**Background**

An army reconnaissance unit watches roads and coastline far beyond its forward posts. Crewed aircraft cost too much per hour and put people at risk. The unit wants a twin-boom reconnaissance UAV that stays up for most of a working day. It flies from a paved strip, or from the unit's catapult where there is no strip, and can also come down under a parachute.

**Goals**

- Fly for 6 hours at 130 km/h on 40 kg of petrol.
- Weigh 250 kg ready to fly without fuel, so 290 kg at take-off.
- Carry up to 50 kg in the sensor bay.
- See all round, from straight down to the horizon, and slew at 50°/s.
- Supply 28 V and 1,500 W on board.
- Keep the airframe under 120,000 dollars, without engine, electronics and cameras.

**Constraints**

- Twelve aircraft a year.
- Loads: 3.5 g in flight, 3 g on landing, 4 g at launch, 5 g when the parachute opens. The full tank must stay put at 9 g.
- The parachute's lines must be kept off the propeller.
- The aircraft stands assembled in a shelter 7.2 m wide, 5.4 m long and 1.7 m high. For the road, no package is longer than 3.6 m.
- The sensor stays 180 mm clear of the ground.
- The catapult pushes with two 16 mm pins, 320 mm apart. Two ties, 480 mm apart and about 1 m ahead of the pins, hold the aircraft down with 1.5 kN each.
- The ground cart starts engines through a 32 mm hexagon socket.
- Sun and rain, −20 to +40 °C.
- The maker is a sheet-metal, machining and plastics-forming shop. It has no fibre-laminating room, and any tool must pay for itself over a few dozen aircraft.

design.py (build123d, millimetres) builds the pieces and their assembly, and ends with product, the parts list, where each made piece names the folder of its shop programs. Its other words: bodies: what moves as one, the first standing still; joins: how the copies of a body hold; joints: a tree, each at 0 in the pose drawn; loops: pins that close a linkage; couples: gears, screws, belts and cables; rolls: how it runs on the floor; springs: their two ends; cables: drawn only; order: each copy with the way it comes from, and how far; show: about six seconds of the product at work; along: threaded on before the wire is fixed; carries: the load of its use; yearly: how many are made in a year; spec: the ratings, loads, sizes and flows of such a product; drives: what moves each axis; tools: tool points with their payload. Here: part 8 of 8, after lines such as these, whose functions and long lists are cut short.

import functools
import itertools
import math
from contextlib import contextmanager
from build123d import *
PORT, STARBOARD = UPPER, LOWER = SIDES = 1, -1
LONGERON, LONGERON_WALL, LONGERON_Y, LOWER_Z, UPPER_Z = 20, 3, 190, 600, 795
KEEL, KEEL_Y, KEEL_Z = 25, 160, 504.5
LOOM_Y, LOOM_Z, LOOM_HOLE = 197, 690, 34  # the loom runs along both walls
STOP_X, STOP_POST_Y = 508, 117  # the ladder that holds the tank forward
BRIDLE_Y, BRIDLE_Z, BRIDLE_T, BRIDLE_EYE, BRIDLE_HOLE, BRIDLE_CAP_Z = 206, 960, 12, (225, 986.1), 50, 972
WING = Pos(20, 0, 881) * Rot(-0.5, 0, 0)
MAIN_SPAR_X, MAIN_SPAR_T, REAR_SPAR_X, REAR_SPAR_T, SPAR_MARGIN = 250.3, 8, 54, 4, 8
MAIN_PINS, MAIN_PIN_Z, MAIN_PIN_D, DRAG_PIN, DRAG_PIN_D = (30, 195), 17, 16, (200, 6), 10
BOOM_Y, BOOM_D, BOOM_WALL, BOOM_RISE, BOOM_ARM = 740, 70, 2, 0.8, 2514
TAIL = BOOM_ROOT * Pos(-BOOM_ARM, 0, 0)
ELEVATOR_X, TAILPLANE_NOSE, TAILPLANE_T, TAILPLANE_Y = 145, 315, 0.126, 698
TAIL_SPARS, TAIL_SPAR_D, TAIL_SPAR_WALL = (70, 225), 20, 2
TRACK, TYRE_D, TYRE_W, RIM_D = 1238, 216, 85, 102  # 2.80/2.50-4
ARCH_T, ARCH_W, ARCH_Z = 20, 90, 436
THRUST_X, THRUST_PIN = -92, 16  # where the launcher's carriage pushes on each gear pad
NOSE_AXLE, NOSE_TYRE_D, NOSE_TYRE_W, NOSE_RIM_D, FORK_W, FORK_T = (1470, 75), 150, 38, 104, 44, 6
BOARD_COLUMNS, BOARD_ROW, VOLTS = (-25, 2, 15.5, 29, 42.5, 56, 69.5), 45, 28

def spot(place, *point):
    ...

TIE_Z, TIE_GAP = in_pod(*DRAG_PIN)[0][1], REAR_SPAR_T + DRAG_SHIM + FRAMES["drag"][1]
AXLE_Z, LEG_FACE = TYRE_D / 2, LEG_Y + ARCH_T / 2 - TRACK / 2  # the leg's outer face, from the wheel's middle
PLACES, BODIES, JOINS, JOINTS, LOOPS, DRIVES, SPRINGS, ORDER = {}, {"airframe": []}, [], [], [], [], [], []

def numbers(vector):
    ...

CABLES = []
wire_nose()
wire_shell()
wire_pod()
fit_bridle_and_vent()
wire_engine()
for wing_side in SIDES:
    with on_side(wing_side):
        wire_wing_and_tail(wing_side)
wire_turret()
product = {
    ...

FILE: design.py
    # Supply: generator and regulator, 28 V 55 A, with the 24 V 17 Ah battery in parallel behind its 60 A fuse; both go to the power board, which fuses each outlet.
    #   The cooling fan, 16 A, hangs on the regulator's own 20 A outlet, which is live only while the generator turns.
    # AVIONICS rail, 28 V 18.3 A, relay K1, held in by the master switch: computers, radios, video transmitter, and the parachute's release on a fuse of its own.
    #   Lights, 1.3 A, fused at 3 A: the beacon by the dock; wing and fin lights by a pair of their own through each wing plug and rudder lead.
    # DRIVES rail, 28 V 37 A, relay K2, held in by the master switch and the stop button in series; the button drops every drive, stops the engine and shuts the fuel valve.
    #   Engine, 10 A: ignition unit by the starboard loom; its protected outputs drive plugs, injector, fuel and oil pumps, the fuel valve and the throttle servo, and it reads the shaft's pickup.
    #   Port and starboard wing and tail, 6 A each, fused at the plugs' 7.5 A: flap, aileron and, by the boom's plug, rudder servo, 2 A each at their peak.
    #   Elevator, 2 A, on a fuse and a pair of its own through the port wing plug and boom plug.
    #   Steering servo and brake actuator, 2 A each; the brakes work one by one, and help to steer. Each servo has its driver and position sensor inside, on a data lead from the flight computer.
    #   Turret, 9 A: its drive, an amplifier with no shaft, runs the pan stator (4 A) and read head, and through the slip ring the tilt stator (3 A), read head, gyro and cameras, at 28, 12 and 5 V.
    # The flight computer also takes the tank's level sender and, by the dock, the satellite antenna, heats the pitot tube, and fires the parachute's release.
    # The engine has no starter of its own: a ground cart turns it by the hexagon on the crush plate.
    "cables": CABLES,
    "order": ORDER,
    "show": [{"move": {"port aileron": 20, "starboard aileron": -20, "elevator": -25, "port rudder": 25, "starboard rudder": 25, "steering": 25, "turret tilt": 85, "throttle": 20, "propeller": 720}, "seconds": 1.5},
             {"move": {"port aileron": -20, "starboard aileron": 20, "elevator": 25, "port rudder": -25, "starboard rudder": -25, "steering": -25, "turret pan": -120, "propeller": 1800}, "seconds": 1.5},
             {"move": {"port aileron": 0, "starboard aileron": 0, "elevator": 0, "port rudder": 0, "starboard rudder": 0, "steering": 0, "port flap": 30, "starboard flap": 30,
                       "turret pan": 0, "turret tilt": 60, "throttle": 80, "propeller": 3240}, "seconds": 1.5},
             {"move": {"roll": 1200, "elevator": -15, "propeller": 6120}, "seconds": 2, "steady": True}],
    "carries": [{"on": ["Tank-1"], "newtons": 400}],
    # Loads: 3.5 g on each wing, 3 g on each wheel (the nose's with 0.8 of spin-up), a 5 g opening of the parachute, a 4 g launch and what it puts on the drag pins, full elevator on a boom, the full tank at 9 g.
    "spec": {"size": [4700, 6400, 1520], "grams": 250000, "volts": VOLTS, "watts": 1500,
             "loads": [*({"on": f"Main spar-{k}", "newtons": 4400, "way": [0, 0, 1], "at": [270, s * 1700, 882]} for k, s in enumerate(SIDES, 1)),
                       *({"on": f"Main axle-{k}", "newtons": 3800, "way": [0, 0, 1], "at": [0, s * TRACK / 2, AXLE_Z]} for k, s in enumerate(SIDES, 1)),
                       {"on": "Nose axle-1", "newtons": 1900, "way": [-0.62, 0, 0.78], "at": [NOSE_AXLE[0], 0, NOSE_AXLE[1]]},
                       *({"on": f"Bridle brace-{k}", "newtons": 7500, "way": [-0.7, 0, 0.7], "at": [BRIDLE_EYE[0], s * BRIDLE_Y, BRIDLE_EYE[1]]} for k, s in enumerate(SIDES, 1)),
                       *({"on": f"Gear pad-{k}", "newtons": 6000, "way": [1, 0, 0], "at": [THRUST_X + THRUST_PIN / 2, s * KEEL_Y, ARCH_Z + ARCH_T]} for k, s in enumerate(SIDES, 1)),
                       *({"on": f"Drag wing pin-{k}", "newtons": 7600, "way": [0, -s, 0], "at": [spot(WING, REAR_SPAR_X, 0, 0).X, s * DRAG_PIN[0], TIE_Z]} for k, s in enumerate(SIDES, 1)),
                       *({"on": f"Tank post-{k}", "newtons": 1900, "way": [1, 0, 0], "at": [STOP_X - LONGERON / 2, s * STOP_POST_Y, LOOM_Z]} for k, s in enumerate(SIDES, 1)),
                       {"on": "Boom-1", "newtons": 460, "way": [0, 0, -1], "at": numbers(spot(TAIL, ELEVATOR_X + TAIL_SPARS[1], BOOM_Y, 0))}]},
}
